# Solar walking spider: product brief

**Who and why**
Children of eight and up, and the parents who buy for them from our online shop. They want a build-it-yourself toy spider with eight legs that walks on sunlight alone.

**What it must do**
- Walk straight ahead at 150 mm a minute or more in full sun, on a smooth level floor. No steering, no remote.
- Lift each foot at least 12 mm, so that it steps and doesn't shuffle.
- Still walk in half of full sun. "It doesn't move" is the return we fear most.
- Rated drive power: 0.07 W at 1.5 V. Solar cells cost by area, so this is the budget.
- Switch off by hand, and be easy to pick up.
- Leave the child something to change and try after the first build.

**Size and mass**
- In any pose: at most 200 mm long, 120 mm wide, 100 mm high.
- At most 125 g.
- The kit goes in a box of 260 x 200 x 70 mm.

**Building and use**
- No glue or soldering at home, and no tool beyond a small screwdriver. It can be taken apart and rebuilt.
- Similar pieces must not be easy to mix up: a wrong build comes back as a return.
- A child will hold a leg while the toy tries to walk. Nothing may break.
- Dry use outdoors, up to 35 °C in direct sun.

**Fits with**
- A sister version with one AA cell (14.5 x 50.5 mm) is planned. It should share as much of the body as possible.

**Rules**
- Toy safety to EN 71 and ASTM F963. No lead in anything a child can touch.

**Business**
- 100,000 a year.
- A cheap toy: cost decides between any two solutions that both work.

**Design reasoning**

## What 0.07 W has to move

The budget of 0.07 W at 1.5 V is about 45 mA. The toy carries only itself, about 120 g, so friction in the legs and gears, with the body's rise of about 4 mm at each step, decides whether it walks. I estimate that dry plastic legs ask up to 21 mN·m of the main shaft, and 25 mN·m in a longer stride. Both are to be tested. The other load case is a leg held by hand while the motor stalls.

## Eight legs from one motor

1. **One motor.** Two would allow steering, which nobody asks for, and each would get half the light.

2. **Klann legs.** Each has four moving links: leg, upper rocker, connecting arm and lower rocker. A Jansen leg walks as well but has six, which means 16 more pieces and more dry pivots. With a crank throw of 5.8 mm the foot moves 26 mm along and 15 mm up.

3. **Four crank gears.** Each carries a pin on both faces, half a turn apart, so one leg is down while its neighbour is up. Four feet carry the toy.

4. **A second eye in each leg**, 6 mm nearer the hip, gives a 39 mm stride. That is the child's experiment.

## Getting from the panel to the feet

5. **Motor.** A 130-frame motor with precious-metal brushes and a 30 ohm solar winding gives 8.4 mN·m an ampere, less 0.15 of friction: 8.4 x 0.045 - 0.15 = 0.23 mN·m.

6. **Reduction of 186 to 1**, in a crown stage and four spur stages. At an estimated 60% efficiency the shaft gets 0.23 x 186 x 0.6, about 25 mN·m, and 37 stalled at 57 mA. Walking then takes (21 / (186 x 0.6) + 0.15) / 8.4 = 40 mA.
   - With one spur stage fewer (87 to 1, 66%) it would take 61 mA, and half sun gives 45.
   - A plastic worm drive at 35% would take 56 mA, also too much for half sun.

7. **A folded gear train.** Two identical middle gears share one axle, and the idler between them runs on the main shaft's bush. Five stages fit in a box 23 mm high and 18 mm wide. Every mesh pairs PA6 with acetal, and the box is greased.

8. **Panel.** Three cells in series give 1.5 V and about 90 mA in full sun. Half sun sets their area: a panel 15 mm wide would give 30 mA there, where walking takes 40. This one is 21.2 mm wide and gives 45. The cells are strips along the body, because the handle's 3.2 mm bar crosses above them. It shades 7% of each strip; with cells laid crosswise it would shade a fifth of one, and the weakest cell limits all three.

## Modules that are hard to build wrong

9. **Side modules.** Two plates enclose a centre gear and two crank gears. All four plates are alike: each has a spigot where its turned twin has a socket. Every link also serves on either side. Dots and arrows on the gears set their timing.

10. **Hexagonal main shaft**, 2.5 mm over the flats. It slides into both centre gears without a tool.

11. **Keyhole joints.** A peg with two lugs passes a notched eye at an angle that walking never reaches. There is no snap to force. The crank pivot turns full circle and would unlock itself, and the lower pivot closes the chain last, when nothing can be turned any more. These two get push pins with barbs, whose sloping backs let a firm pull free them. The two kinds have much the same shape, so the crank pins are white and the pivot pins purple.

12. **Strength.** With one leg held at stall, the crank pin sees 37 x 20/16 / 5.8 = 8.0 N across its crank, and about 11 N in all. The linkage's leverage makes about 22 N of that in the lower rocker, or 2 N/mm² in its 1.8 x 5.6 mm web. The pivot pin takes the same force: 22 N at 1.6 mm bends its 3.15 mm shank with about 11 N/mm². Even doubled at the sharp shoulder, that is well under the 40 or so that ABS bears.

## A body for two versions

13. **Tray.** One deck, 105 x 37 mm, carries the cradle, four barbed posts for the modules, the handle's sockets and the switch. The cradle is 14.8 mm wide, so an AA cell fits between its walls. The solar panel sits in a carrier whose trough has the cell's size. The carrier's frame, 23.6 mm wide for the panel, reaches out over the cradle's walls, and the handle's sockets stand 29.8 mm apart to clear it.

14. **Brace.** The posts hold the modules near their tops only. A cross-shaped brace snaps in 27 mm lower and keeps them from splaying.

15. **Strap.** A U-shaped strap holds the gearbox under the deck and comes off with a pinch.

## Making

- Plates, legs, lower rockers, pins, centre gears, tray, handle, strap, brace and gearbox halves: injection-moulded ABS. At up to 800,000 of a kind a year, cycle time and simple moulds count. Small windows beside each keyhole peg let straight core pins form the lugs, so no mould needs a slide there.
- Upper rockers, connecting arms and crank gears: moulded acetal, in moulds cut for its larger shrinkage.
- Panel carrier: moulded ABS, bright plated.
- Fine gears and bush: moulded PA6 or acetal, in three-plate moulds, with the gate scars in dimples or on free faces.
- Main shaft: sawn from drawn hexagon bar in lead-free mild steel, chamfered and nickel plated.
- Gearbox cover: one round seat on the middle axle locates it. The other axle and two dowels stand in slots that point at that seat, so unequal shrinkage doesn't bind the halves.
- Bought: motor, panel, slide switch, two-pole plug and receptacle, 1.5 x 16 mm steel pins as axles, five tapping screws.

## Wiring

Panel, switch and motor form one series loop. Motor, switch and plug come as one ready-made loom, held by three hooks on the gearbox. No lead crosses a moving joint.

## Assembly

At the factory:
1. Fit motor, gears and shaft in the gearbox, grease it, close it with two screws and add the loom.
2. Glue the panel in its carrier and fit the receptacle.

At home:
1. Screw the solar module on the tray. Fit the gearbox to its pegs, plug it in and hook the strap over it.
2. Fix the switch with two screws and snap in the handle.
3. Close each set of three gears between two plates, dots to arrows.
4. Key the links together, key each leg to its module, and push in the pins.
5. Push both modules onto the posts and the shaft, and snap in the brace.

For service, the brace comes off first, then the modules. Then unscrew the switch and pull the plug, and the strap frees the gearbox.

## Check against the brief

| Target | Verdict |
|---|---|
| Straight ahead, 150 mm a minute in full sun | To be tested, and in doubt. Estimate up to 250 if the legs run lightly, but only about 130 at 21 mN·m, and less with a hot panel. Crank gears, upper rockers and connecting arms are acetal, to run lighter on the ABS. The lower pivots and the centre gears' hubs still run ABS on ABS, a weak spot: the pivot pins must change to acetal and the centre gears to PA6. The torque, the speed on a hot panel and the crank pins' hold must be measured before release: at 9.5 mN·m the motor takes 28 mA, and the 0.36 V less lost in its 30 ohm, minus the 0.24 V that a panel at 65 °C, as in 35 °C air, lacks (3 cells x 2 mV x 40 degrees), turns 130 into about 160 |
| Foot lift 12 mm | Met: 15 mm, and about 14 in the long stride |
| Walks in half sun | Expected in the short stride, but not shown: half sun gives 90 / 2 = 45 mA and walking takes 40, if the estimates of leg torque and gear efficiency hold. Both are to be measured. Of 1.5 V, 40 mA x 30 ohm leaves 0.3 V to turn the motor, for about 75 mm a minute, or under 40 with the panel at 50 °C. In doubt in the long stride, which takes all 45 mA at 25 mN·m |
| 0.07 W at 1.5 V | Met for the drive: 1.5 V x 45 mA, which the panel gives in half sun |
| Switch, easy to pick up | Met: slide switch, loop handle |
| Something to change | Met: two strides |
| 200 x 120 x 100 mm | Met: about 178 x 109 x 88 mm in the long stride |
| 125 g | Not shown: about 120 g leaves only 5 g. The masses of all pieces, leads and grease must be added up, and a first kit weighed |
| Box | Every piece fits, the longest being the 105 mm tray. Packing and drops to be tested |
| Home building, rebuilding | No glue or solder, three screws. To be tested with children |
| Pieces not mixed up | Met: plates and links serve on either side, and the push pins, alike in shape, differ in colour |
| Held leg | By estimate the lower rocker and the pins hold at stall: about 22 N/mm² at the pivot pin's sharp shoulder, where ABS bears some 40. The bending of legs and arms is to be tested. There is no clutch, so forcing the legs round by hand drives the fine gears backwards: to be tested, and if teeth break, the output gear needs a slipping clutch |
| 35 °C in the sun | To be tested, also for ageing of the ABS |
| AA version | Partly met. The cradle fits the cell, but not with the carrier's peg in it: a changeable insert in the tray's mould leaves the peg out for that version. The cell's contacts, and a link to the plug that replaces the receptacle under the cell, aren't in the model yet |
| Toy safety | Shaft free of lead; solder, plating, wires and bought pieces must be ordered so too. Certification to be tested |
| Cheap | Not costed: pieces, moulds and factory work are to be priced |

Walking in half sun is paid for in cells: they cost half as much again as those of a 60 mA panel, with which the toy would need about 70% of full sun. The long stride needs lighter legs as well, and how much the acetal gives is to be measured.

design.py (build123d, millimetres) builds the pieces and their assembly, and ends with product, the parts list, where each made piece names the folder of its shop programs. Its other words: bodies: what moves as one, the first standing still; joins: how the copies of a body hold; joints: a tree, each at 0 in the pose drawn; holds_by: the pair that keeps a setting, or hand, or load; stops: copies that meet at the end of a range; loops: pins that close a linkage; couples: gears, screws, belts and cables; cables: drawn only; order: each copy with the way it comes from, and how far; show: about six seconds of the product at work; yearly: how many are made in a year; spec: the ratings, loads, sizes and flows of such a product; drives: what moves each axis. Part 1 of 2:

FILE: design.py
"""Eight Klann legs on four crank gears, driven by one motor from a solar panel."""

from math import acos, atan2, ceil, cos, degrees, dist, floor, hypot, pi, radians, sin, tan

from build123d import *


# Fits
PLAY, GEAR_PLAY = 0.2, 0.1  # on the diameter of a running fit: pivots and side gears, and the fine gears
SLIP, POST_SLIP, SNUG = 0.05, 0.1, 0.03  # clearance of a barbed pin that slides in by hand, of two posts that slide in together, and of a seat without lash
GRIP, LIGHT_GRIP, HAND_GRIP, AXLE_GRIP = 0.08, 0.05, 0.03, 0.02  # on the diameter of a press fit; the lighter ones where something else holds too
END_PLAY, HUB_PLAY, LAYER_GAP = 0.1, 0.2, 0.3  # at a thrust face of a link or fine gear, beside a side gear, and between links that pass
LEAD, FINE_LEAD = 0.3, 0.15  # lead-in chamfers
EDGE_R = 0.4  # on edges that a hand meets
DRAFT, FINE_DRAFT, SHUT_OFF = 1, 0.6, 3  # the last where the mould's halves shut on each other
SEAT = 2.8  # a deep hole is parallel for this length, and drafted beyond
BARB, BARB_L, BARB_RAMP, BARB_ROOM, PRONG_T, PRONG_W = 0.36, 1.3, 60, 0.7, 1.05, 1.5  # split ends; the back of a barb is a ramp, so that a firm pull frees it
DIMPLE_R, DIMPLE_D, DIMPLE_DEPTH = 5.2, 1.8, 0.3  # sinks the scar of a gate below a gear's face

# Linkage of a front leg, as (x, z) from the cross shaft; the rear legs are its mirror image
SIDE_MODULE, CENTRE_TEETH, CRANK_TEETH = 1, 16, 20
CRANK_X = SIDE_MODULE * (CENTRE_TEETH + CRANK_TEETH) / 2
THROW = 5.8
LOWER_PIVOT, UPPER_PIVOT = (34.5, -10), (16, 16.5)
CRANK_TO_ELBOW, ELBOW_TO_KNEE = 18.5, 22.5
ARM_LENGTH = CRANK_TO_ELBOW + ELBOW_TO_KNEE
LOWER_LENGTH, UPPER_LENGTH = 18.5, 30
THIGH = 27.5  # hip to knee
LONG_STRIDE_EYE, FOOT = (21.5, 0.7), (67, -21)  # from the hip, along and across the thigh
CRANK_ANGLE = {-1: 102, 1: 78}  # the right-hand and the left-hand module, as they stand

# Layers across a side module, from its middle outward
MODULE_Y = 33
PLATE_IN, PLATE_T = 2.9, 2.6
PLATE_MIDDLE, PLATE_OUT = PLATE_IN + PLATE_T / 2, PLATE_IN + PLATE_T
LAYER_1, BLADE_T, EYE_HUB = 7, 2, 1  # upper rocker and connecting arm, whose eyes have a hub toward the plate
LAYER_2, EYE_T = LAYER_1 + BLADE_T + LAYER_GAP, 3  # leg and lower rocker
PAD_TOP, PIVOT_BOSS_TOP = LAYER_1 - EYE_HUB - END_PLAY, LAYER_2 - END_PLAY

# Keyhole pivots: a peg with two lugs, an eye with two notches
PEG_D, LUG_SPAN, LUG_W, LUG_T = 3.4, 5, 1.4, 1.5
NOTCH_SPAN, NOTCH_W = 5.4, 1.8
WINDOW_X, WINDOW_L, WINDOW_W = 1.45, 1.1, 1.5  # the mould forms the lugs' undersides through these
PLATE_LUG_ANGLE, KNEE_NOTCH_ANGLE = 120, -45  # angles that walking never reaches
LINK_NECK = BLADE_T + LAYER_GAP + EYE_T + END_PLAY
PLATE_NECK = LAYER_1 + BLADE_T + END_PLAY
PEG_L = PLATE_NECK - PAD_TOP  # from a thrust face to the lugs, on plates and links alike

# Links
HIP_R, FOOT_R, LEG_WEB, LEG_RIB, LEG_RIB_TIP = 4.6, 1.5, 1.6, 2, 1.4
LEG_BACK_R, LEG_RIB_R, LEG_BELLY_R = 76, 79, 84
EYE_D, BIG_EYE_D = 7.4, 8.4
UPPER_HIP_R, UPPER_SIDE_R = 4, 100
ARM_END_R, ARM_SIDE_R, ARM_NECK, ARM_BLEND = 3.8, 280, 5.6, 2
LOWER_WIDTH, LOWER_WEB = 5.6, 1.8

# Push pins
JOURNAL_D, COLLAR_D, CRANK_COLLAR_T, PIVOT_COLLAR_T = 4.4, 8, 2.2, 3
TAB_W, TAB_L, TAB_T, TAB_R = 7.2, 6, 2, 2.2
PIN_HOLE, CRANK_STEP, CRANK_PRONG, PIVOT_PRONG = 3.2, -2.6, 5.5, 4.8

# Side plate
PLATE_BOTTOM, PLATE_HEEL, PLATE_FLANK, PLATE_PEAK, PLATE_PEAK_R, PLATE_DIP = -15.5, 33.8, (31.5, 8.8), (16.5, 22.5), 4, 19
RIM_W, POCKET_DEPTH, POCKET_R = 1.8, 1.3, 0.6
LOWER_RING, POST_RING, UPPER_RING, NOTCH_RING = 6, 5.6, 7.2, 3.6  # radii of the full thickness round the bosses and notches
POST = (8, 14)
POST_HOLE, POST_BOSS_D, POST_BOSS_TOP, POST_STEP = 3.2, 6.8, 10, PLATE_MIDDLE + SEAT
SPACER_D, SPIGOT_D, SPIGOT_L, WINDOW_RELIEF = 8, 5.8, 2.6, 0.4
BRACE_AT, BRACE_NOTCH_D, BRACE_THROAT, BRACE_MOUTH = (8, -13.3), 3.2, 2.6, 3.8

# Side gears and cross shaft
SIDE_FACE, SIDE_BACKLASH = 2 * (PLATE_IN - HUB_PLAY), 0.2
CRANK_RIM_D, CRANK_RIM_WALL, GEAR_WEB = 17.3, 1.1, 1.6  # the rim leaves a wall outside the pins' barbs
CRANK_BOSS_D, BARB_BOSS_D, MIDDLE_BOSS_D, MIDDLE_HOLE = 5.3, 5.6, 4.5, 2.2
SPARE_RADIUS, SPARE_BOSS_D, SPARE_HOLE, SPARE_FLAT = 3.9, 4.9, 2.8, 0.5
CENTRE_HUB_D, CENTRE_HUB_TOP = 5.4, 6.8
CENTRE_POCKET, CENTRE_SPOKE = (6.6, 10.6), 1.2
ARROW_R, ARROW, DOT_R, DOT_D, MARK_DEPTH = 5.5, (0.9, 1.4), 9.4, 0.9, 0.3  # timing marks
HEX, SHAFT_LENGTH, SHAFT_END_D, SHAFT_CHAMFER = 2.5, 76.6, 2.2, 0.5

# Gear train: motor pinion, crown gear, second middle gear, idler on the cross shaft, first middle gear, output gear; 186 to 1
MOTOR_TEETH, CROWN_TEETH, PINION_TEETH, MIDDLE_TEETH, WHEEL_TEETH = 10, 28, 11, 32, 36
IDLER_TEETH = PINION_TEETH + WHEEL_TEETH - MIDDLE_TEETH
FINE_MODULE, SHIFT, PINION_ADDENDUM, FINE_BACKLASH = 0.5, 0.3, 0.9, 0.1  # contact ratio 1.4 as drawn, and 1.1 with all play taken up
MIDDLE_X = FINE_MODULE * (PINION_TEETH + WHEEL_TEETH) / 2
CROWN_X = MIDDLE_X + FINE_MODULE * (PINION_TEETH + MIDDLE_TEETH) / 2
AXLE_D, AXLE_L, AXLE_FOOT, AXLE_BOSS_D, AXLE_END_PLAY = 1.5, 16, -8.8, 3.6, 0.3
WHEEL_FACE, WHEEL_GAP, PINION_FACE, THRUST_H, GEAR_HUB_D = 1.4, 0.8, 2.7, 0.2, 3.2
MIDDLE_L = PINION_FACE + WHEEL_FACE + THRUST_H
MIDDLE_Y = [-7.2 + k * (MIDDLE_L + END_PLAY) for k in (0, 1)]  # from here on, places along y
OUTPUT_WHEEL, OUTPUT_HUB_END = (-7.1, MIDDLE_Y[0] + PINION_FACE - WHEEL_GAP), -5
IDLER_WHEEL = MIDDLE_Y[0] + PINION_FACE + WHEEL_FACE + WHEEL_GAP
IDLER_END = IDLER_WHEEL + WHEEL_FACE + THRUST_H
CROWN_DISC, CROWN_FACE, CROWN_PINION_END, CROWN_ENDS, CROWN_PLAY = (3.25, 4.6), 1, -0.7, (-4, 5.1), (0.15, 0.05)
HUB_D, BUSH_D, BUSH_END, BUSH_BOSS_D, CROWN_PAD_D = 5.8, 4.2, 10, 6.6, 2.4
SLEEVE_GROWTH = 0.06  # the cross shaft's two journals are moulded so much smaller, and grow to size when pressed on the hexagon
PINION_L, PINION_FLOOR = 4.8, 1

# Gearbox halves
CASE_BACK, CASE_FRONT, CASE_END, CASE_R = -13.4, 34.2, 61, 2.4
CASE_HALF_H, CASE_HALF_W, CASE_WALL = 11.4, 9, 1.4
CASE_ROOM, CASE_FLOOR_R, BOSS_ROOT_R = CASE_HALF_W - CASE_WALL, CASE_WALL / 2, CASE_WALL / 4
CASE_POST, CASE_POST_R, CASE_POST_X, CASE_POST_Z = 4.6, 1.5, (-10.1, 31), 7.7
CASE_SCREWS = list(zip(CASE_POST_X, (CASE_POST_Z, -CASE_POST_Z)))
CASE_DOWELS = [(x, -z) for x, z in CASE_SCREWS]
SCREW_PILOT, SCREW_CLEAR, DOWEL_D, DOWEL_L = 1.75, 2.4, 2.2, 2.5
DOWEL_SLOT, AXLE_SLOT = 0.5, 0.3  # by so much the cover's slots are longer than wide
CASE_WINDOW_X, CASE_WINDOW, CASE_WINDOW_R = 14, (24, 4), 1.5
CLIP_X, CLIP_Z, CLIP_W, CLIP_T, CLIP_PINCH, CLIP_LIP = (-5, 5, 41), 4.5, 2.4, 1.1, 0.1, (0.6, 0.2)
EAR_X, EAR_Y, EAR_T, EAR_ROOT, EAR_TIP, EAR_PEG_D, EAR_PEG_L = 11, 11.6, 2, 12, 6.8, 2.6, 2.9

# Motor: the standard 130 frame, 20.1 round and 15.1 over the flats, with a 2 mm shaft
MOTOR_X, MOTOR_L, MOTOR_D, MOTOR_FLATS, MOTOR_EDGE_R, MOTOR_PLAY = 34.4, 25, 20.1, 15.1, 0.5, 0.2
MOTOR_SHAFT_D, MOTOR_SHAFT_L, MOTOR_NOSE, MOTOR_TAIL = 2, 6, (6.15, 1.7), (9.9, 2.3)
MOTOR_TAB_X, MOTOR_TAB_Z, MOTOR_TAB_Y = 56.5, 3.5, 10.4

# Tray
DECK_UNDER, DECK_T = CASE_HALF_H, 1.8
DECK_MIDDLE, DECK_TOP = DECK_UNDER + DECK_T / 2, DECK_UNDER + DECK_T
TAIL_X, TAIL_HALF, TAIL_R, WAIST_X = -50, 13, 3.5, -8
NOSE_X, NOSE_L, NOSE_HALF = 25, 30, 15
CRADLE_BACK, CRADLE_FRONT, CRADLE_HALF, CRADLE_WALL = -32, 23.5, 7.4, 1.3
CRADLE_TOP, CRADLE_END_TOP, CRADLE_SLOT, CRADLE_CORNER = 23.6, 28, 4.8, 2
POST_D, POST_PRONG, SADDLE_END, GUSSET_T, GUSSET_TOP, GUSSET_END = 4.4, 5.5, 14.4, 1.4, 22, 21
SOCKET_D, SOCKET_HOLE, SOCKET_TOP = 5.8, 3.6, 17.5
SWITCH_X, SWITCH_RIM, SWITCH_RIM_T, SWITCH_BOSS_D, SWITCH_BOSS_H = -44, (10, 24), 1.2, 4.6, 4.4
KNOB, KNOB_TOP = 3, 19.4
CRADLE_RIB_X, CRADLE_RIB = 21, (1.1, 2)
LEAD_HOLES, LEAD_HOLE_D, LEAD_SLIT = ((33.5, 9), (-36, -8.5)), 2.4, 1.2

# Slide switch SS-12F15 G8, with screw ears 15 apart and a knob 8 high
SWITCH_PITCH, SWITCH_TRAVEL, SWITCH_BODY, SWITCH_FLANGE, SWITCH_POCKET = 15, 3, (5.8, 10.6, 5), (19.6, 0.5), 3
SWITCH_PIN_PITCH, SWITCH_PIN_W, SWITCH_PIN_L = 3, 1.4, 3

# Two-pole plug JST PHR-2, 2 mm pitch, and its flanged receptacle
CONNECTOR_X, POLE_PITCH, RECEPTACLE, RECEPTACLE_FLANGE, PLUG, PLUG_DEPTH = -24, 2, (7.4, 6.1, 6.6), (9, 7.6, 1), (5.8, 4.5, 6.85), 5
RECEPTACLE_TAIL = (5.8, 4.5, 2)
WIRE_D, LOOP_R = 1, 3.6

# Handle, gearbox strap and brace
HANDLE_D, HANDLE_TOP, HANDLE_NECK, HANDLE_FOOT, HANDLE_STEP = 3.2, 47.2, 13.1, 14.9, (27.5, 35)
HANDLE_R, HANDLE_STEP_R, HANDLE_COLLAR, HANDLE_PRONG = 3.5, 12, (4.6, 1.4), 4.8
STRAP_X, STRAP_W, STRAP_T, STRAP_IN, STRAP_R, STRAP_BARB, HOOK_H = 24.5, 8, 2.2, 10.4, 0.8, 1, 3.2
STRAP_PAD, STRAP_PRELOAD, STRAP_HEEL = (4, 0.4), 0.04, (-6, -3)
BRACE_BAR, BRACE_CROSS_Y, BRACE_HUB, BRACE_COLLAR = 2.4, 17, (6, 9), (4.2, 1.3)

# Solar module: the carrier's body has the size of an AA cell, 14.4 x 50 with a 5 mm nub
CARRIER_X, CARRIER_L, CARRIER_D, CARRIER_TOP, CARRIER_NUB = -5.5, 50, 14.4, 5.6, (5, 1.1)
CARRIER_Z = DECK_TOP + CARRIER_D / 2 + 0.2
FRAME_W, FRAME_UNDER = 23.6, CRADLE_TOP + END_PLAY - CARRIER_Z
CARRIER_WALL, CARRIER_PEG_X, CARRIER_PEG_D, CARRIER_PEG_L, PLATING = 1.8, 10.5, 3, 5, 0.01
PANEL, PANEL_CELLS, PANEL_BORDER, PANEL_LEDGE, PAD_PITCH, PAD = (47.5, 21.2, 1.5), 3, 1, 0.8, 5, (3, 2, 1.2)  # the panel's size and its seat
CELL_GAP = 0.3


def polar(radius, angle, centre=(0, 0)):
    return centre[0] + radius * cos(radians(angle)), centre[1] + radius * sin(radians(angle))


def heading(a, b):
    return degrees(atan2(b[1] - a[1], b[0] - a[0]))


def apex(a, from_a, b, from_b):
    """The point at these distances from a and b, on the left of the line from a to b."""
    base = dist(a, b)
    return polar(from_a, heading(a, b) + degrees(acos((from_a**2 + base**2 - from_b**2) / (2 * from_a * base))), a)


def linkage(crank_angle):
    """The pivots and the foot of a front leg at this angle of its crank pin."""
    pin = polar(THROW, crank_angle, (CRANK_X, 0))
    elbow = apex(pin, CRANK_TO_ELBOW, LOWER_PIVOT, LOWER_LENGTH)
    knee = polar(ARM_LENGTH, heading(pin, elbow), pin)
    hip = apex(UPPER_PIVOT, UPPER_LENGTH, knee, THIGH)
    foot = polar(hypot(*FOOT), heading(hip, knee) + heading((0, 0), FOOT), hip)
    return {"pin": pin, "elbow": elbow, "knee": knee, "hip": hip, "foot": foot, "upper": UPPER_PIVOT, "lower": LOWER_PIVOT}


SHAFT_Z = FOOT_R - min(linkage(angle)["foot"][1] for angle in CRANK_ANGLE.values())


def turned(*profile):
    """A round body from its (radius, z) outline."""
    with BuildPart() as body:
        with BuildSketch(Plane.XZ):
            Polygon(*profile, align=None)
        revolve(axis=Axis.Z)
    return body.part


def slope(depth, draft=FINE_DRAFT):
    return abs(depth) * tan(radians(draft))


def bore(d, z0, z1, lead=LEAD):
    """The room of a short hole with a lead-in at both mouths."""
    return turned((0, z0), (d / 2 + lead, z0), (d / 2, z0 + lead), (d / 2, z1 - lead), (d / 2 + lead, z1), (0, z1))


def deep_bore(d, z0, z1, seat=(-SEAT / 2, SEAT / 2), lead=LEAD):
    """The room of a hole that two core pins form: a parallel seat where they meet, drafted toward both mouths."""
    r, (low, high) = d / 2, seat
    r0, r1 = r + slope(low - z0), r + slope(z1 - high)
    return turned((0, z0), (r0 + lead, z0), (r0, z0 + lead), (r, low), (r, high), (r1, z1 - lead), (r1 + lead, z1), (0, z1))


def cored_hole(d, depth, lead=LEAD):
    """The room of a hole that one drafted pin forms from z = 0, where it is d across."""
    return turned((0, 0), (d / 2 + lead, 0), (d / 2, lead), (d / 2 - slope(depth), depth), (0, depth))


def cored_slot(width, travel, depth, draft=FINE_DRAFT):
    """The room of a short slot along x, with a lead-in at z = 0."""
    with BuildPart() as slot:
        with BuildSketch():
            SlotCenterToCenter(travel, width + 2 * LEAD)
        extrude(amount=LEAD, taper=45)
        with BuildSketch(Plane.XY.offset(LEAD)):
            SlotCenterToCenter(travel, width)
        extrude(amount=depth - LEAD, taper=draft)
    return slot.part


def stepped_hole(d, mouth, step, end):
    """The room for a split shank: tapered from its mouth down to the step that the barbs catch behind, and wider from there on."""
    r = d / 2 - slope(mouth - step)
    wide = r + BARB_ROOM / 2
    return turned((0, mouth), (d / 2 + FINE_LEAD, mouth), (d / 2, mouth - FINE_LEAD), (r, step), (wide, step), (wide + slope(step - end), end), (0, end))


def split_shank(d, length, prong, draft=FINE_DRAFT):
    """A shank along z, d across at its root. Its two prongs spring out along x, with their barbs beyond this length."""
    r, crest, tip = d / 2 - slope(length, draft), length + BARB / tan(radians(BARB_RAMP)), length + BARB_L
    with BuildPart() as shank:
        add(boss(d, 0, length, draft))
        for way in (1, -1):
            with BuildPart(mode=Mode.PRIVATE) as barb:
                with Locations((way * BARB, 0)):
                    add(turned((0, length), (r - BARB - 0.03, length), (r, crest), (r, crest + LEAD), (r - BARB - 0.03, tip), (0, tip)))
                split(bisect_by=Plane.YZ, keep=Keep.TOP if way > 0 else Keep.BOTTOM)
            add(barb.part)
        with BuildSketch(Plane.XZ):
            with Locations((0, tip)):
                SlotOverall(2 * (prong + BARB_L), 2 * (r - PRONG_T), rotation=90)
        extrude(amount=d, both=True, mode=Mode.SUBTRACT)
        # Flats take off the prongs' thin edges.
        with Locations((0, 0, length - prong + r - PRONG_T)):
            with GridLocations(0, PRONG_W + d, 1, 2):
                Box(2 * d, d, tip, align=(Align.CENTER, Align.CENTER, Align.MIN), mode=Mode.SUBTRACT)
    return shank.part


def stud(d, root, tip, draft=0):
    """A peg, d across at its root, with a lead-in at its tip."""
    neck, r = tip - LEAD if tip > root else tip + LEAD, d / 2 - slope(tip - root, draft)
    return turned((0, root), (d / 2, root), (r, neck), (r - LEAD, tip), (0, tip))


def boss(d, root, tip, draft=DRAFT):
    """A drafted boss, d across at its root."""
    return turned((0, root), (d / 2, root), (d / 2 - slope(tip - root, draft), tip), (0, tip))


def hex_bore(flats, z0, z1):
    """The room of a hexagonal hole with a lead-in at both mouths."""
    mouth = flats / 2 / cos(pi / 6) + 0.05
    with BuildPart() as room:
        with BuildSketch(Plane.XY.offset(z0)):
            RegularPolygon(flats / 2, 6, major_radius=False)
        extrude(amount=z1 - z0)
        add(turned((0, z0), (mouth, z0), (mouth - 0.5, z0 + 0.5), (mouth - 0.5, z1 - 0.5), (mouth, z1), (0, z1)))
    return room.part


def keyhole(z0, z1):
    """The room of an eye with its two notches along x."""
    with BuildPart() as room:
        add(bore(PEG_D + PLAY, z0, z1, FINE_LEAD))
        with BuildSketch(Plane.XY.offset(z0)):
            RectangleRounded(NOTCH_SPAN, NOTCH_W, EDGE_R)
        extrude(amount=z1 - z0)
    return room.part


def key_windows(underside, neck):
    """The two drafted windows beside a key peg, from the piece's underside up to the lugs. Above the thrust face, the three sides that shut on steel lean more."""
    face, lean = neck - PEG_L, slope(PEG_L, SHUT_OFF)
    with BuildPart() as windows:
        for z, wider in ((underside, lean + slope(face - underside)), (face, lean), (neck, 0)):
            with BuildSketch(Plane.XY.offset(z)):
                with Locations((WINDOW_X - slope(neck - z), 0)):
                    Rectangle(WINDOW_L + slope(neck - z) + wider, WINDOW_W + 2 * wider, align=(Align.MIN, Align.CENTER))
        loft(ruled=True)
        mirror(about=Plane.YZ)
    return windows.part


def key_peg(root, neck):
    """A peg that carries two lugs along x above its neck."""
    top = neck + LUG_T
    with BuildPart() as peg:
        add(stud(LUG_SPAN, neck, top))
        Box(2 * LUG_SPAN, LUG_W, 4 * top, mode=Mode.INTERSECT)
        add(boss(PEG_D + 0.03, root, top, FINE_DRAFT))
    return peg.part


def link_peg():
    """A key peg on a blade, with a thrust collar that keeps the link on it square."""
    with BuildPart() as peg:
        add(boss(EYE_D - 2 * EDGE_R, BLADE_T, BLADE_T + LAYER_GAP - END_PLAY))
        add(key_peg(BLADE_T, LINK_NECK))
    return peg.part


def flank(module, teeth, shift, backlash, radius):
    """Half the angle that an involute tooth of 20 degrees takes at this radius."""
    involute = lambda angle: tan(angle) - angle
    pressure, pitch = radians(20), module * teeth / 2
    thickness = module * (pi / 2 + 2 * shift * tan(pressure)) - backlash / 2
    return degrees(thickness / (2 * pitch) + involute(pressure) - involute(acos(min(1, pitch * cos(pressure) / radius))))


def gear_outline(module, teeth, backlash, shift=0, addendum=1, turn=0):
    """A spur gear with a tooth on +x, or turned from there."""
    pitch = module * teeth / 2
    root, tip = pitch + module * (shift - 1.25), pitch + module * (shift + addendum)
    start = max(root, pitch * cos(radians(20)))
    radii = [start, start + 0.45 * (tip - start), tip]
    half = [flank(module, teeth, shift, backlash, r) for r in radii]
    with BuildLine() as tooth:
        for way in (-1, 1):
            ThreePointArc(*[polar(r, way * h) for r, h in zip(radii, half)])
            if start > root:
                Line(polar(root, way * half[0]), polar(start, way * half[0]))
        Line(polar(tip, -half[-1]), polar(tip, half[-1]))
        Line(polar(root, half[0]), polar(root, 360 / teeth - half[0]))
    with BuildSketch() as outline:
        make_face([edge.rotate(Axis.Z, turn + k * 360 / teeth) for k in range(teeth) for edge in tooth.edges()])
    return outline.sketch


def pinion_teeth(teeth, z0, z1):
    return extrude(Plane.XY.offset(z0) * gear_outline(FINE_MODULE, teeth, FINE_BACKLASH, SHIFT, PINION_ADDENDUM), z1 - z0, dir=(0, 0, 1), mode=Mode.PRIVATE)


def wheel_teeth(teeth, z0, z1):
    return extrude(Plane.XY.offset(z0) * gear_outline(FINE_MODULE, teeth, FINE_BACKLASH, -SHIFT), z1 - z0, dir=(0, 0, 1), mode=Mode.PRIVATE)


def blade_outline(end, r0, r1, left, right):
    """A link from the origin to end, with round ends. Its sides are tangent arcs of these radii, hollow where negative."""
    def side(a, ra, b, rb, radius):
        centre = apex(b, radius - rb, a, radius - ra) if radius > 0 else apex(a, ra - radius, b, rb - radius)
        return [polar(abs(radius), heading(centre, point), centre) for point in (a, (end[0] / 2, end[1] / 2), b)]

    start, way = (0, 0), heading((0, 0), end)
    there, back = side(start, r0, end, r1, left), side(end, r1, start, r0, right)
    with BuildSketch() as outline:
        with BuildLine():
            ThreePointArc(*there)
            ThreePointArc(there[2], polar(r1, way, end), back[0])
            ThreePointArc(*back)
            ThreePointArc(back[2], polar(-r0, way), there[0])
        make_face()
    return outline.sketch


def make_leg():
    """Alike on both faces, so that it serves on either hand."""
    with BuildPart() as leg:
        extrude(blade_outline(FOOT, HIP_R, FOOT_R, LEG_BACK_R, -LEG_BELLY_R), LEG_WEB / 2, both=True)
        fillet(leg.edges().filter_by(Plane.XY), EDGE_R)
        with BuildSketch():
            add(blade_outline(FOOT, LEG_RIB / 2, LEG_RIB_TIP / 2, LEG_RIB_R, -LEG_RIB_R))
            with Locations((0, 0), LONG_STRIDE_EYE, (THIGH, 0)):
                Circle(EYE_D / 2)
        extrude(amount=EYE_T / 2, both=True)
        with Locations((0, 0), Pos(*LONG_STRIDE_EYE) * Rot(Z=KNEE_NOTCH_ANGLE), Pos(THIGH, 0) * Rot(Z=KNEE_NOTCH_ANGLE)):
            add(keyhole(-EYE_T / 2, EYE_T / 2), mode=Mode.SUBTRACT)
    return leg.part


def make_upper_rocker():
    with BuildPart() as rocker:
        extrude(blade_outline((UPPER_LENGTH, 0), EYE_D / 2, UPPER_HIP_R, UPPER_SIDE_R, UPPER_SIDE_R), BLADE_T, dir=(0, 0, 1))
        fillet(rocker.edges().filter_by(Plane.XY), EDGE_R)
        add(boss(EYE_D - 2 * EDGE_R - 0.1, 0, -EYE_HUB))
        add(keyhole(-EYE_HUB, BLADE_T), mode=Mode.SUBTRACT)
        with Locations((UPPER_LENGTH, 0)):
            add(link_peg())
            add(key_windows(0, LINK_NECK), mode=Mode.SUBTRACT)
    return rocker.part


def make_connecting_arm():
    with BuildPart() as arm:
        with BuildSketch() as plan:
            add(blade_outline((ARM_LENGTH, 0), ARM_NECK / 2, ARM_NECK / 2, ARM_SIDE_R, ARM_SIDE_R))
            Circle(BIG_EYE_D / 2)
            with Locations((ARM_LENGTH, 0)):
                Circle(ARM_END_R)
            fillet(plan.vertices().filter_by(lambda corner: abs(corner.Y) > 1), ARM_BLEND)
        extrude(amount=BLADE_T)
        fillet(arm.edges().filter_by(Plane.XY), EDGE_R)
        add(boss(EYE_D, 0, -EYE_HUB))
        add(bore(JOURNAL_D + PLAY, -EYE_HUB, BLADE_T, FINE_LEAD), mode=Mode.SUBTRACT)
        with Locations((CRANK_TO_ELBOW, 0), (ARM_LENGTH, 0)):
            add(link_peg())
            add(key_windows(0, LINK_NECK), mode=Mode.SUBTRACT)
    return arm.part


def make_lower_rocker():
    with BuildPart() as rocker:
        with BuildSketch():
            with Locations((LOWER_LENGTH / 2, 0)):
                Rectangle(LOWER_LENGTH, LOWER_WIDTH)
        extrude(amount=LOWER_WEB / 2, both=True)
        fillet(rocker.edges().filter_by(Axis.X), EDGE_R)
        Cylinder(BIG_EYE_D / 2, EYE_T)
        add(bore(JOURNAL_D + PLAY, -EYE_T / 2, EYE_T / 2, FINE_LEAD), mode=Mode.SUBTRACT)
        with Locations((LOWER_LENGTH, 0)):
            Cylinder(EYE_D / 2, EYE_T)
            add(keyhole(-EYE_T / 2, EYE_T / 2), mode=Mode.SUBTRACT)
    return rocker.part


def push_pin(shank, prong, journal, collar):
    """Along x: the split shank that slides in and holds by its barbs, from x = 0 the journal, then the domed collar and the flat grip."""
    rim, top = COLLAR_D / 2, journal + collar
    with BuildPart() as pin:
        with BuildSketch() as grip:
            with Locations((journal + collar / 2, 0)):
                Rectangle(TAB_L + collar / 2, TAB_W, align=(Align.MIN, Align.CENTER))
            fillet(grip.vertices().group_by(Axis.X)[-1], TAB_R)
        extrude(amount=TAB_T / 2, both=True)
        fillet(pin.edges().filter_by(Plane.XY).filter_by_position(Axis.X, top, top + 2 * TAB_L), EDGE_R)
        with BuildSketch():
            Polygon((0, 0), (0, JOURNAL_D / 2), (journal, JOURNAL_D / 2), (journal + slope(rim, DRAFT), rim),
                    (top - LEAD - EDGE_R, rim), (top - LEAD, rim - EDGE_R), (top, 0), align=None)
        revolve(axis=Axis.X)
        with Locations(Plane((0, 0, 0), x_dir=(0, 1, 0), z_dir=(-1, 0, 0))):
            add(split_shank(PIN_HOLE - SLIP, shank, prong))
    return pin.part


def make_crank_pin():
    return push_pin(PAD_TOP - CRANK_STEP, CRANK_PRONG, EYE_HUB + BLADE_T + 2 * END_PLAY, CRANK_COLLAR_T)


def make_pivot_pin():
    return push_pin(PIVOT_BOSS_TOP - PLATE_IN, PIVOT_PRONG, EYE_T + 2 * END_PLAY, PIVOT_COLLAR_T)


def both_ends(x, z):
    return [(x, z), (-x, z)]


def plate_outline(inset=0):
    """The side plate's outline, or the same line this much further in."""
    centre, corner = (PLATE_HEEL, LOWER_PIVOT[1]), LOWER_PIVOT[1] - PLATE_BOTTOM
    heel, toe = (PLATE_HEEL, PLATE_BOTTOM), polar(corner, 10, centre)
    with BuildSketch() as outline:
        with BuildLine():
            ThreePointArc(heel, polar(corner, -40, centre), toe)
            ThreePointArc(toe, PLATE_FLANK, PLATE_PEAK)
            mirror(about=Plane.YZ)
            Line(both_ends(*heel))
            ThreePointArc(PLATE_PEAK, (0, PLATE_DIP), both_ends(*PLATE_PEAK)[1])
        make_face()
        fillet(outline.vertices().group_by(Axis.Y)[-1], PLATE_PEAK_R)
        if inset:
            offset(amount=-inset)
    return outline.sketch


def plate_pockets():
    """What the rim, the rings round the holes and the ribs between them leave of the outer face."""
    with BuildSketch() as pockets:
        add(plate_outline(RIM_W))
        for place, radius in (((CRANK_X, 0), CRANK_RIM_D / 2 + RIM_W), (LOWER_PIVOT, LOWER_RING), (POST, POST_RING), (UPPER_PIVOT, UPPER_RING), (BRACE_AT, NOTCH_RING)):
            with Locations(both_ends(*place)):
                Circle(radius, mode=Mode.SUBTRACT)
        Circle((CENTRE_HUB_D + PLAY) / 2 + RIM_W, mode=Mode.SUBTRACT)
        Rectangle(2 * CRANK_X, RIM_W, mode=Mode.SUBTRACT)
        for end in (1, -1):
            for (x, z), width in ((BRACE_AT, 2.4), (LOWER_PIVOT, 4), (PLATE_FLANK, RIM_W), (POST, 6)):
                with Locations(Pos(end * CRANK_X, 0) * Rot(Z=heading((end * CRANK_X, 0), (end * x, z)))):
                    Rectangle(dist((CRANK_X, 0), (x, z)), width, align=(Align.MIN, Align.CENTER), mode=Mode.SUBTRACT)
    with BuildSketch() as rounded:
        for face in pockets.faces().filter_by_position(Axis.X, -1, PLATE_HEEL):
            add(offset(offset(face, -POCKET_R, mode=Mode.PRIVATE), POCKET_R, mode=Mode.PRIVATE))
        mirror(rounded.faces().filter_by_position(Axis.X, 1, PLATE_HEEL), about=Plane.YZ)
    return rounded.sketch


def plate_pegs():
    return [Pos(*UPPER_PIVOT) * Rot(Z=PLATE_LUG_ANGLE), Pos(*both_ends(*UPPER_PIVOT)[1]) * Rot(Z=-PLATE_LUG_ANGLE)]


def make_side_plate():
    """z runs outward from the module's middle. Two press together, each one's spigots in the other's sockets; the tray's barbed posts lock them."""
    posts, pivots = both_ends(*POST), both_ends(*LOWER_PIVOT)
    with BuildPart() as plate:
        with BuildSketch(Plane.XY.offset(PLATE_IN)):
            add(plate_outline())
        extrude(amount=PLATE_T)
        fillet(plate.edges().filter_by(Plane.XY), EDGE_R)
        with BuildSketch(Plane.XY.offset(PLATE_OUT)):
            add(plate_pockets())
        extrude(amount=-POCKET_DEPTH, mode=Mode.SUBTRACT)
        # Bearings of the three gears; a crank bears on the outer half of its windows, where its overhung pin loads it least
        with Locations(both_ends(CRANK_X, 0)):
            r = (CRANK_RIM_D + PLAY) / 2
            add(turned((0, PLATE_IN), (r + WINDOW_RELIEF, PLATE_IN), (r, PLATE_MIDDLE), (r, PLATE_OUT - FINE_LEAD), (r + FINE_LEAD, PLATE_OUT), (0, PLATE_OUT)), mode=Mode.SUBTRACT)
        add(bore(CENTRE_HUB_D + PLAY, PLATE_IN, PLATE_OUT), mode=Mode.SUBTRACT)
        # Bosses for the tray's posts and the pivot pins, with their spacers behind
        for places, d, top, spigot in ((posts, POST_BOSS_D, POST_BOSS_TOP, 0), (pivots, EYE_D, PIVOT_BOSS_TOP, 1)):
            with Locations(places):
                add(boss(d, PLATE_OUT, top))
                add(boss(SPACER_D, PLATE_IN, 0))
            with Locations(places[spigot]):
                add(stud(SPIGOT_D + HAND_GRIP, 0, -SPIGOT_L, FINE_DRAFT))
            with Locations(places[1 - spigot]):
                add(cored_hole(SPIGOT_D, PLATE_IN), mode=Mode.SUBTRACT)
        with Locations(posts):
            add(deep_bore(POST_HOLE, -SPIGOT_L - FINE_LEAD, POST_BOSS_TOP, (PLATE_MIDDLE, POST_STEP), FINE_LEAD), mode=Mode.SUBTRACT)
            add(boss(POST_HOLE + BARB_ROOM + 0.1, POST_BOSS_TOP, POST_STEP), mode=Mode.SUBTRACT)
        with Locations(pivots):
            add(stepped_hole(PIN_HOLE, PIVOT_BOSS_TOP, PLATE_IN, -SPIGOT_L), mode=Mode.SUBTRACT)
        # Key pegs of the upper rockers
        with Locations(plate_pegs()):
            add(boss(EYE_D, PLATE_OUT, PAD_TOP))
            add(key_peg(PAD_TOP, PLATE_NECK))
            add(key_windows(PLATE_IN, PLATE_NECK), mode=Mode.SUBTRACT)
        # Notches that the brace snaps into
        with BuildSketch(Plane.XY.offset(PLATE_IN)):
            with Locations(both_ends(*BRACE_AT)):
                Circle(BRACE_NOTCH_D / 2)
                edge, throat, mouth = PLATE_BOTTOM - BRACE_AT[1], BRACE_THROAT / 2, BRACE_MOUTH / 2
                Polygon((-throat, 0), (-throat, -throat), (-mouth, edge), (mouth, edge), (throat, -throat), (throat, 0), align=None)
        extrude(amount=PLATE_T, mode=Mode.SUBTRACT)
    return plate.part


def make_crank_gear():
    """Its rims run in the plates' windows. One pin snaps in from each face: on +x from above, on -x from below. A dot marks the tooth in line with that pin."""
    spare_holes, top = [(0, SPARE_RADIUS), (0, -SPARE_RADIUS)], PLATE_OUT - LAYER_GAP
    with BuildPart() as gear:
        extrude(gear_outline(SIDE_MODULE, CRANK_TEETH, SIDE_BACKLASH), SIDE_FACE / 2, both=True)
        with Locations(Rot(), Rot(Y=180)):
            add(stud(CRANK_RIM_D + 2 * slope(PLATE_OUT - PLATE_IN, DRAFT), SIDE_FACE / 2, PLATE_OUT, DRAFT))
            add(boss(CRANK_RIM_D - 2 * CRANK_RIM_WALL, PLATE_OUT, GEAR_WEB / 2), mode=Mode.SUBTRACT)
            add(boss(MIDDLE_BOSS_D, GEAR_WEB / 2, PAD_TOP))
            with Locations(spare_holes):
                add(boss(SPARE_BOSS_D, GEAR_WEB / 2, top))
            with Locations((THROW, 0)):
                add(boss(CRANK_BOSS_D, GEAR_WEB / 2, PAD_TOP))
                add(boss(BARB_BOSS_D, -GEAR_WEB / 2, -top, FINE_DRAFT))
            with Locations((DOT_R, 0, SIDE_FACE / 2)):
                Cylinder(DOT_D / 2, 2 * MARK_DEPTH, mode=Mode.SUBTRACT)
        with Locations(Pos(THROW, 0), Rot(Y=180) * Pos(THROW, 0)):
            add(stepped_hole(PIN_HOLE, PAD_TOP, CRANK_STEP, -PLATE_OUT), mode=Mode.SUBTRACT)
        with Locations(spare_holes):
            add(deep_bore(SPARE_HOLE, -top, top), mode=Mode.SUBTRACT)
        # A flat in each spare hole keeps the pins out of it.
        with PolarLocations(SPARE_RADIUS - SPARE_HOLE / 2, 2, start_angle=90):
            Box(2 * SPARE_FLAT, SPARE_HOLE, SEAT - 2 * LEAD)
        add(deep_bore(MIDDLE_HOLE, -PAD_TOP, PAD_TOP), mode=Mode.SUBTRACT)
    return gear.part


def make_centre_gear():
    """A gap and a corner of the hexagon lie on +x. The hexagon is parallel under the teeth, and drafted in the hubs. Two arrows on each face point at the gaps for the cranks' dotted teeth."""
    with BuildPart() as gear:
        extrude(gear_outline(SIDE_MODULE, CENTRE_TEETH, SIDE_BACKLASH, turn=180 / CENTRE_TEETH), SIDE_FACE / 2, both=True)
        with BuildSketch(Plane.XY.offset(SIDE_FACE / 2), Plane.XY.offset(-GEAR_WEB / 2)):
            Circle(CENTRE_POCKET[1] / 2)
            Circle(CENTRE_POCKET[0] / 2, mode=Mode.SUBTRACT)
            with PolarLocations(CENTRE_POCKET[1] / 2, 4):
                Rectangle(CENTRE_POCKET[1], CENTRE_SPOKE, mode=Mode.SUBTRACT)
        extrude(amount=(GEAR_WEB - SIDE_FACE) / 2, mode=Mode.SUBTRACT)
        with BuildSketch(Plane.XY.offset(SIDE_FACE / 2), Plane.XY.offset(MARK_DEPTH - SIDE_FACE / 2)):
            with PolarLocations(ARROW_R, 2):
                Polygon((0, -ARROW[1] / 2), (ARROW[0], 0), (0, ARROW[1] / 2), align=None)
        extrude(amount=-MARK_DEPTH, mode=Mode.SUBTRACT)
        for way in (1, -1):
            add(stud(CENTRE_HUB_D + 0.04, way * SIDE_FACE / 2, way * CENTRE_HUB_TOP, FINE_DRAFT))
        add(hex_bore(HEX + SNUG, -CENTRE_HUB_TOP, CENTRE_HUB_TOP), mode=Mode.SUBTRACT)
        for way in (1, -1):
            with BuildSketch(Plane((0, 0, way * SIDE_FACE / 2), x_dir=(1, 0, 0), z_dir=(0, 0, way))):
                RegularPolygon((HEX + SNUG) / 2, 6, major_radius=False)
            extrude(amount=CENTRE_HUB_TOP - SIDE_FACE / 2, taper=-DRAFT, mode=Mode.SUBTRACT)
    return gear.part


def make_cross_shaft():
    end, tip, corner = SHAFT_LENGTH / 2, SHAFT_END_D / 2, SHAFT_END_D / 2 + SHAFT_CHAMFER
    with BuildPart() as shaft:
        with BuildSketch():
            RegularPolygon(HEX / 2, 6, major_radius=False)
        extrude(amount=end, both=True)
        add(turned((0, -end), (tip, -end), (corner, SHAFT_CHAMFER - end), (corner, end - SHAFT_CHAMFER), (tip, end), (0, end)), mode=Mode.INTERSECT)
    return shaft.part


def gate_dimple(z):
    """The room of the dimple in a wheel's upper face."""
    with BuildPart() as dimple:
        with Locations((DIMPLE_R, 0)):
            add(boss(DIMPLE_D, z, z - DIMPLE_DEPTH, 30))
    return dimple.part


def make_output_gear():
    """Its shoulder runs against the case; its inner hub stops the bush and bears the idler."""
    with BuildPart() as gear:
        add(wheel_teeth(WHEEL_TEETH, *OUTPUT_WHEEL))
        add(boss(HUB_D, OUTPUT_WHEEL[0], END_PLAY - CASE_ROOM))
        add(stud(BUSH_D - SLEEVE_GROWTH, END_PLAY - CASE_ROOM, -BUSH_END))
        add(boss(HUB_D, OUTPUT_WHEEL[1], OUTPUT_HUB_END))
        add(hex_bore(HEX - GRIP, -BUSH_END, OUTPUT_HUB_END), mode=Mode.SUBTRACT)
        add(gate_dimple(OUTPUT_WHEEL[1]), mode=Mode.SUBTRACT)
    return gear.part


def make_shaft_bush():
    """A sleeve over the hexagon that butts on the output gear: the idler's axle, and the shaft's journal in the cover."""
    with BuildPart() as bush:
        add(stud(BUSH_D - SLEEVE_GROWTH, OUTPUT_HUB_END, BUSH_END))
        add(hex_bore(HEX - LIGHT_GRIP, OUTPUT_HUB_END, SHAFT_LENGTH / 2), mode=Mode.SUBTRACT)
    return bush.part


def make_idler_gear():
    start, top = OUTPUT_HUB_END + END_PLAY, IDLER_WHEEL + WHEEL_FACE
    with BuildPart() as gear:
        add(pinion_teeth(IDLER_TEETH, start, IDLER_WHEEL))
        add(wheel_teeth(WHEEL_TEETH, IDLER_WHEEL, top))
        add(boss(HUB_D, top, IDLER_END))
        add(bore(BUSH_D + GEAR_PLAY, start, IDLER_END, FINE_LEAD), mode=Mode.SUBTRACT)
        add(gate_dimple(top), mode=Mode.SUBTRACT)
    return gear.part


def make_middle_gear():
    top = PINION_FACE + WHEEL_FACE
    with BuildPart() as gear:
        add(pinion_teeth(PINION_TEETH, 0, PINION_FACE))
        add(wheel_teeth(MIDDLE_TEETH, PINION_FACE, top))
        add(boss(GEAR_HUB_D, top, MIDDLE_L))
        add(bore(AXLE_D + GEAR_PLAY, 0, MIDDLE_L, FINE_LEAD), mode=Mode.SUBTRACT)
        add(gate_dimple(top), mode=Mode.SUBTRACT)
    return gear.part


def crown_tooth_section(radius):
    """At each radius a crown tooth is the rack that rolls with the motor pinion there."""
    rolling = radius * MOTOR_TEETH / CROWN_TEETH
    lean = tan(acos(FINE_MODULE * MOTOR_TEETH / 2 * cos(radians(20)) / rolling))
    half = rolling * radians(180 / MOTOR_TEETH - flank(FINE_MODULE, MOTOR_TEETH, SHIFT, -FINE_BACKLASH, rolling))
    root, tip = CROWN_DISC[0], FINE_MODULE * (MOTOR_TEETH / 2 + SHIFT - 1)
    with BuildSketch(Plane.YZ.offset(radius)) as section:
        foot, top = half + (root - rolling) * lean, half + (tip - rolling) * lean
        Polygon((-top, tip), (top, tip), (foot, root), (-foot, root), align=None)
    return section.sketch


def make_crown_gear():
    """It is drawn where the teeth push it, against the cover's boss; the long hub keeps it square."""
    inner = FINE_MODULE * CROWN_TEETH / 2
    with BuildPart() as tooth:
        loft([crown_tooth_section(inner), crown_tooth_section(inner + CROWN_FACE)], ruled=True)
    with BuildPart() as gear:
        add(boss(2 * (inner + CROWN_FACE + 0.1), *CROWN_DISC))
        with PolarLocations(0, CROWN_TEETH):
            add(tooth.part)
        add(pinion_teeth(PINION_TEETH, CROWN_PINION_END, CROWN_DISC[0]))
        add(boss(GEAR_HUB_D, CROWN_PINION_END, CROWN_ENDS[0], FINE_DRAFT))
        add(boss(GEAR_HUB_D, CROWN_DISC[1], CROWN_ENDS[1]))
        add(bore(AXLE_D + GEAR_PLAY, *CROWN_ENDS, FINE_LEAD), mode=Mode.SUBTRACT)
        add(gate_dimple(CROWN_DISC[1]), mode=Mode.SUBTRACT)
    return gear.part


def make_motor_pinion():
    """The floor of its blind bore stops on the end of the motor's shaft."""
    with BuildPart() as pinion:
        add(pinion_teeth(MOTOR_TEETH, 0, PINION_L))
        r, floor_z = (MOTOR_SHAFT_D - LIGHT_GRIP) / 2, PINION_L - PINION_FLOOR
        add(turned((0, 0), (r + FINE_LEAD, 0), (r, FINE_LEAD), (r, floor_z), (0, floor_z)), mode=Mode.SUBTRACT)
    return pinion.part


def block(x0, x1, half_h, depth, radius=0):
    """A drafted block on z = 0."""
    with BuildPart() as body:
        with BuildSketch() as plan:
            with Locations(((x0 + x1) / 2, 0)):
                Rectangle(x1 - x0, 2 * half_h)
            if radius:
                fillet(plan.vertices(), radius)
        extrude(amount=depth, taper=DRAFT)
    return body.part


def barrel(x0, x1, d, depth):
    """Half of a motor's shape: round about x, with a flat at this depth."""
    with BuildPart() as body:
        add(block(x0, x1, d, depth))
        with Locations(((x0 + x1) / 2, 0)):
            Cylinder(d / 2, x1 - x0 + 2, rotation=(0, 90, 0), mode=Mode.INTERSECT)
    return body.part


def gear_room():
    """The room between the walls and the four corner posts for the screws and dowels, with all its corners rounded."""
    with BuildPart() as room:
        with BuildSketch() as plan:
            with Locations(((CASE_BACK + CASE_FRONT) / 2, 0)):
                Rectangle(CASE_FRONT - CASE_BACK - 2 * CASE_WALL, 2 * (CASE_HALF_H - CASE_WALL))
            with Locations(CASE_SCREWS + CASE_DOWELS):
                Rectangle(CASE_POST, CASE_POST, mode=Mode.SUBTRACT)
            fillet(plan.vertices(), CASE_POST_R)
        extrude(amount=CASE_ROOM)
        draft(room.faces().filter_by(Plane.XY, reverse=True), Plane.XY, DRAFT)
        fillet(room.faces().sort_by(Axis.Z)[-1].edges(), CASE_FLOOR_R)
    return room.part


def motor_room():
    """The motor's pocket."""
    with BuildPart() as room:
        add(barrel(CASE_FRONT, MOTOR_X + MOTOR_L + MOTOR_PLAY, MOTOR_D + MOTOR_PLAY, CASE_ROOM))
        ends = room.faces().sort_by(Axis.X)
        fillet((ends[0].edges() + ends[-1].edges()).filter_by_position(Axis.Z, 1, CASE_HALF_W), MOTOR_EDGE_R)
    return room.part


def motor_seat(x, d):
    """The room for the motor's nose or tail in the wall at x."""
    with BuildPart() as seat:
        with Locations((x, 0)):
            Cylinder(d / 2 + 0.05, 4, rotation=(0, 90, 0))
    return seat.part


def gear_window(up):
    """The room of the window over the gears, which the deck closes."""
    with BuildPart() as window:
        with BuildSketch(Plane.XZ) as outline:
            with Locations((CASE_WINDOW_X, 0)):
                Trapezoid(*CASE_WINDOW, 90 - SHUT_OFF, align=(Align.CENTER, Align.MIN))
            fillet(outline.vertices().group_by(Axis.Y)[-1], CASE_WINDOW_R)
        extrude(amount=CASE_HALF_H + CASE_WALL, dir=(0, up, 0))
    return window.part


def floor_boss(d, tip):
    """A drafted boss on the floor of the gears' room, with a rounded root."""
    with BuildPart() as body:
        add(boss(d, CASE_ROOM, tip))
        add(boss(d + 2 * CASE_FLOOR_R, CASE_ROOM, CASE_ROOM + CASE_WALL / 2))
        fillet(body.edges().filter_by(GeomType.CIRCLE).filter_by_position(Axis.Z, CASE_ROOM - 0.1, CASE_ROOM + 0.1).sort_by(SortBy.RADIUS)[0], BOSS_ROOT_R)
    return body.part


def case_half(up):
    """What both halves of the gearbox share. z runs outward from the joint; up says which way y points to the tray."""
    with BuildPart() as half:
        add(block(CASE_BACK, CASE_FRONT + 1, CASE_HALF_H, CASE_HALF_W, CASE_R))
        fillet(half.faces().sort_by(Axis.Z)[-1].edges(), 1)
        add(barrel(CASE_FRONT, CASE_END, 2 * CASE_HALF_H - 0.2, CASE_HALF_W))
        for room in (gear_room(), motor_room(), motor_seat(CASE_FRONT, MOTOR_NOSE[0]), motor_seat(CASE_END, MOTOR_TAIL[0]), gear_window(up)):
            add(room, mode=Mode.SUBTRACT)
        # Forked ear for the tray's peg
        for z, length, thickness in ((CASE_ROOM + 0.2, EAR_ROOT, EAR_T), (EAR_Y + 1.6, EAR_TIP, EAR_T - 0.2)):
            with BuildSketch(Plane.XY.offset(z)):
                with Locations((EAR_X, up * (CASE_HALF_H - 0.3 - EAR_T / 2))):
                    Rectangle(length, thickness)
        loft(ruled=True)
        with BuildSketch(Plane.XZ):
            with Locations((EAR_X, EAR_Y + 2)):
                SlotCenterToCenter(4, EAR_PEG_D + PLAY, rotation=90)
        extrude(amount=CASE_HALF_H, both=True, mode=Mode.SUBTRACT)
    return half.part


def axle_seat(d, mouth, bottom):
    """The room of an axle's blind, parallel seat."""
    return turned((0, mouth), (d / 2 + LEAD, mouth), (d / 2, mouth + LEAD), (d / 2, bottom), (0, bottom))


def make_gearbox_case():
    """The right-hand half, which takes the screws' threads. The axles are pressed down to the floors of their seats."""
    with BuildPart() as case:
        add(case_half(1))
        add(bore(BUSH_D + GEAR_PLAY, CASE_ROOM, CASE_HALF_W, FINE_LEAD), mode=Mode.SUBTRACT)
        for x, mouth in ((MIDDLE_X, END_PLAY - MIDDLE_Y[0]), (CROWN_X, CROWN_PLAY[0] - CROWN_ENDS[0])):
            with Locations((x, 0)):
                add(boss(AXLE_BOSS_D, CASE_HALF_W, 1 - AXLE_FOOT))
                add(floor_boss(AXLE_BOSS_D, mouth) if CASE_ROOM - mouth > BOSS_ROOT_R else boss(AXLE_BOSS_D, CASE_ROOM, mouth))
                add(axle_seat(AXLE_D - AXLE_GRIP, mouth, -AXLE_FOOT), mode=Mode.SUBTRACT)
        with Locations(CASE_SCREWS):
            add(cored_hole(SCREW_PILOT + 0.05, CASE_HALF_W), mode=Mode.SUBTRACT)
        with Locations(CASE_DOWELS):
            add(stud(DOWEL_D, 0, -DOWEL_L))
            add(boss(SCREW_CLEAR, CASE_HALF_W, 1.6), mode=Mode.SUBTRACT)
    return case.part


def clip_rooms():
    """The way for two leads under each of the cover's hooks, and the window through which the mould forms it."""
    root, lip, roof = WIRE_D - CLIP_Z, -WIRE_D - CLIP_Z, CASE_HALF_W + WIRE_D - CLIP_PINCH
    mouth, low = lip - CLIP_LIP[0] - 0.1, roof - CLIP_LIP[1]
    with BuildPart() as rooms:
        with BuildSketch(Plane.XY.offset(roof)):
            with Locations([(x, root) for x in CLIP_X]):
                Rectangle(CLIP_W + 0.2, root - mouth, align=(Align.CENTER, Align.MAX))
        extrude(amount=CASE_ROOM - roof, taper=-SHUT_OFF)
        with BuildSketch([Plane.YZ.offset(x) for x in CLIP_X]):
            Polygon((lip, roof), (mouth - 1, roof), (mouth - 1, low), (lip - CLIP_LIP[1], low), align=None)
        extrude(amount=CLIP_W, both=True, mode=Mode.SUBTRACT)
    return rooms.part

def make_gearbox_cover():
    """The left-hand half, with the screws' heads and a window for the motor's terminals. Three hooks pinch the leads: beside the cross shaft, and before the terminals."""
    middle_mouth, crown_mouth, bottom = MIDDLE_Y[1] + MIDDLE_L + END_PLAY, CROWN_ENDS[1] + CROWN_PLAY[1], AXLE_FOOT + AXLE_L + AXLE_END_PLAY
    with BuildPart() as cover:
        add(case_half(-1))
        # Bosses that hold the gears in their layers, and a pad that backs the crown's rim behind the motor pinion
        add(floor_boss(BUSH_BOSS_D, IDLER_END + END_PLAY))
        add(deep_bore(BUSH_D + GEAR_PLAY, IDLER_END + END_PLAY, CASE_HALF_W, (CASE_HALF_W - LEAD - SEAT, CASE_HALF_W - 2 * LEAD), FINE_LEAD), mode=Mode.SUBTRACT)
        with Locations((0, 0, MIDDLE_Y[1] + MIDDLE_L + 2 * HUB_PLAY)):  # half of it gives way to the second middle wheel
            Box(BUSH_BOSS_D, BUSH_BOSS_D, MIDDLE_L, align=(Align.MIN, Align.CENTER, Align.MAX), mode=Mode.SUBTRACT)
        with Locations((CROWN_X + (FINE_MODULE * CROWN_TEETH + CROWN_FACE) / 2, 0)):
            add(floor_boss(CROWN_PAD_D, CROWN_DISC[1] + HUB_PLAY))
        # The middle axle's round seat locates the cover. The crown's axle and the dowels stand in slots that point at it, so that unlike shrinkage binds nothing.
        with Locations((MIDDLE_X, 0)):
            add(floor_boss(AXLE_BOSS_D, middle_mouth))
            add(axle_seat(AXLE_D + SNUG, middle_mouth, bottom), mode=Mode.SUBTRACT)
        with Locations((CROWN_X, 0)):
            add(floor_boss(AXLE_BOSS_D, crown_mouth))
            with Locations((0, 0, crown_mouth)):
                add(cored_slot(AXLE_D + GEAR_PLAY, AXLE_SLOT, bottom - crown_mouth, 0), mode=Mode.SUBTRACT)
        with Locations([Pos(x, -z) * Rot(Z=heading((MIDDLE_X, 0), (x, -z))) for x, z in CASE_DOWELS]):
            add(cored_slot(DOWEL_D + GEAR_PLAY, DOWEL_SLOT, CASE_HALF_W), mode=Mode.SUBTRACT)
        with Locations([(x, -z) for x, z in CASE_SCREWS]):
            add(cored_hole(SCREW_CLEAR + 0.2, CASE_HALF_W), mode=Mode.SUBTRACT)
        with BuildSketch(Plane.XY.offset(CASE_ROOM - 1)):
            with Locations((MOTOR_TAB_X, 0)):
                RectangleRounded(4, 2 * MOTOR_TAB_Z + 2.4, 0.8)
        extrude(amount=CASE_WALL + 1, mode=Mode.SUBTRACT)
        with Locations([(x, CLIP_T + WIRE_D - CLIP_Z, CASE_HALF_W) for x in CLIP_X]):
            Box(CLIP_W, CLIP_T + 2 * WIRE_D + CLIP_LIP[0], WIRE_D - CLIP_PINCH + CLIP_T, align=(Align.CENTER, Align.MAX, Align.MIN))
        add(clip_rooms(), mode=Mode.SUBTRACT)
    return cover.part


def deck_outline():
    with BuildSketch() as outline:
        with BuildLine():
            Polyline((WAIST_X, TAIL_HALF), (TAIL_X, TAIL_HALF), (TAIL_X, -TAIL_HALF), (WAIST_X, -TAIL_HALF))
            for way in (1, -1):
                TangentArc((NOSE_X, way * NOSE_HALF), (WAIST_X, way * TAIL_HALF), tangent=(-1, 0))
            EllipticalCenterArc((NOSE_X, 0), NOSE_L, NOSE_HALF, start_angle=-90, arc_size=180)
        make_face()
        fillet(outline.vertices().group_by(Axis.X)[0], TAIL_R)
        # Each circle is turned so that its seam lies inside the deck.
        with Locations(Pos(0, HANDLE_FOOT) * Rot(Z=-90), Pos(0, -HANDLE_FOOT) * Rot(Z=90)):
            Circle(SOCKET_D / 2 + 2 * EDGE_R)
        fillet(outline.vertices().filter_by_position(Axis.X, -SOCKET_D, SOCKET_D).filter_by(lambda corner: abs(corner.Y) > TAIL_HALF), 1)
    return outline.sketch


def gusset_section(x, y, height):
    with BuildSketch(Plane.XZ.offset(-y)) as section:
        with Locations((x, POST[1])):
            Trapezoid(GUSSET_T, height, 90 - FINE_DRAFT, align=(Align.CENTER, Align.MIN))
    return section.sketch
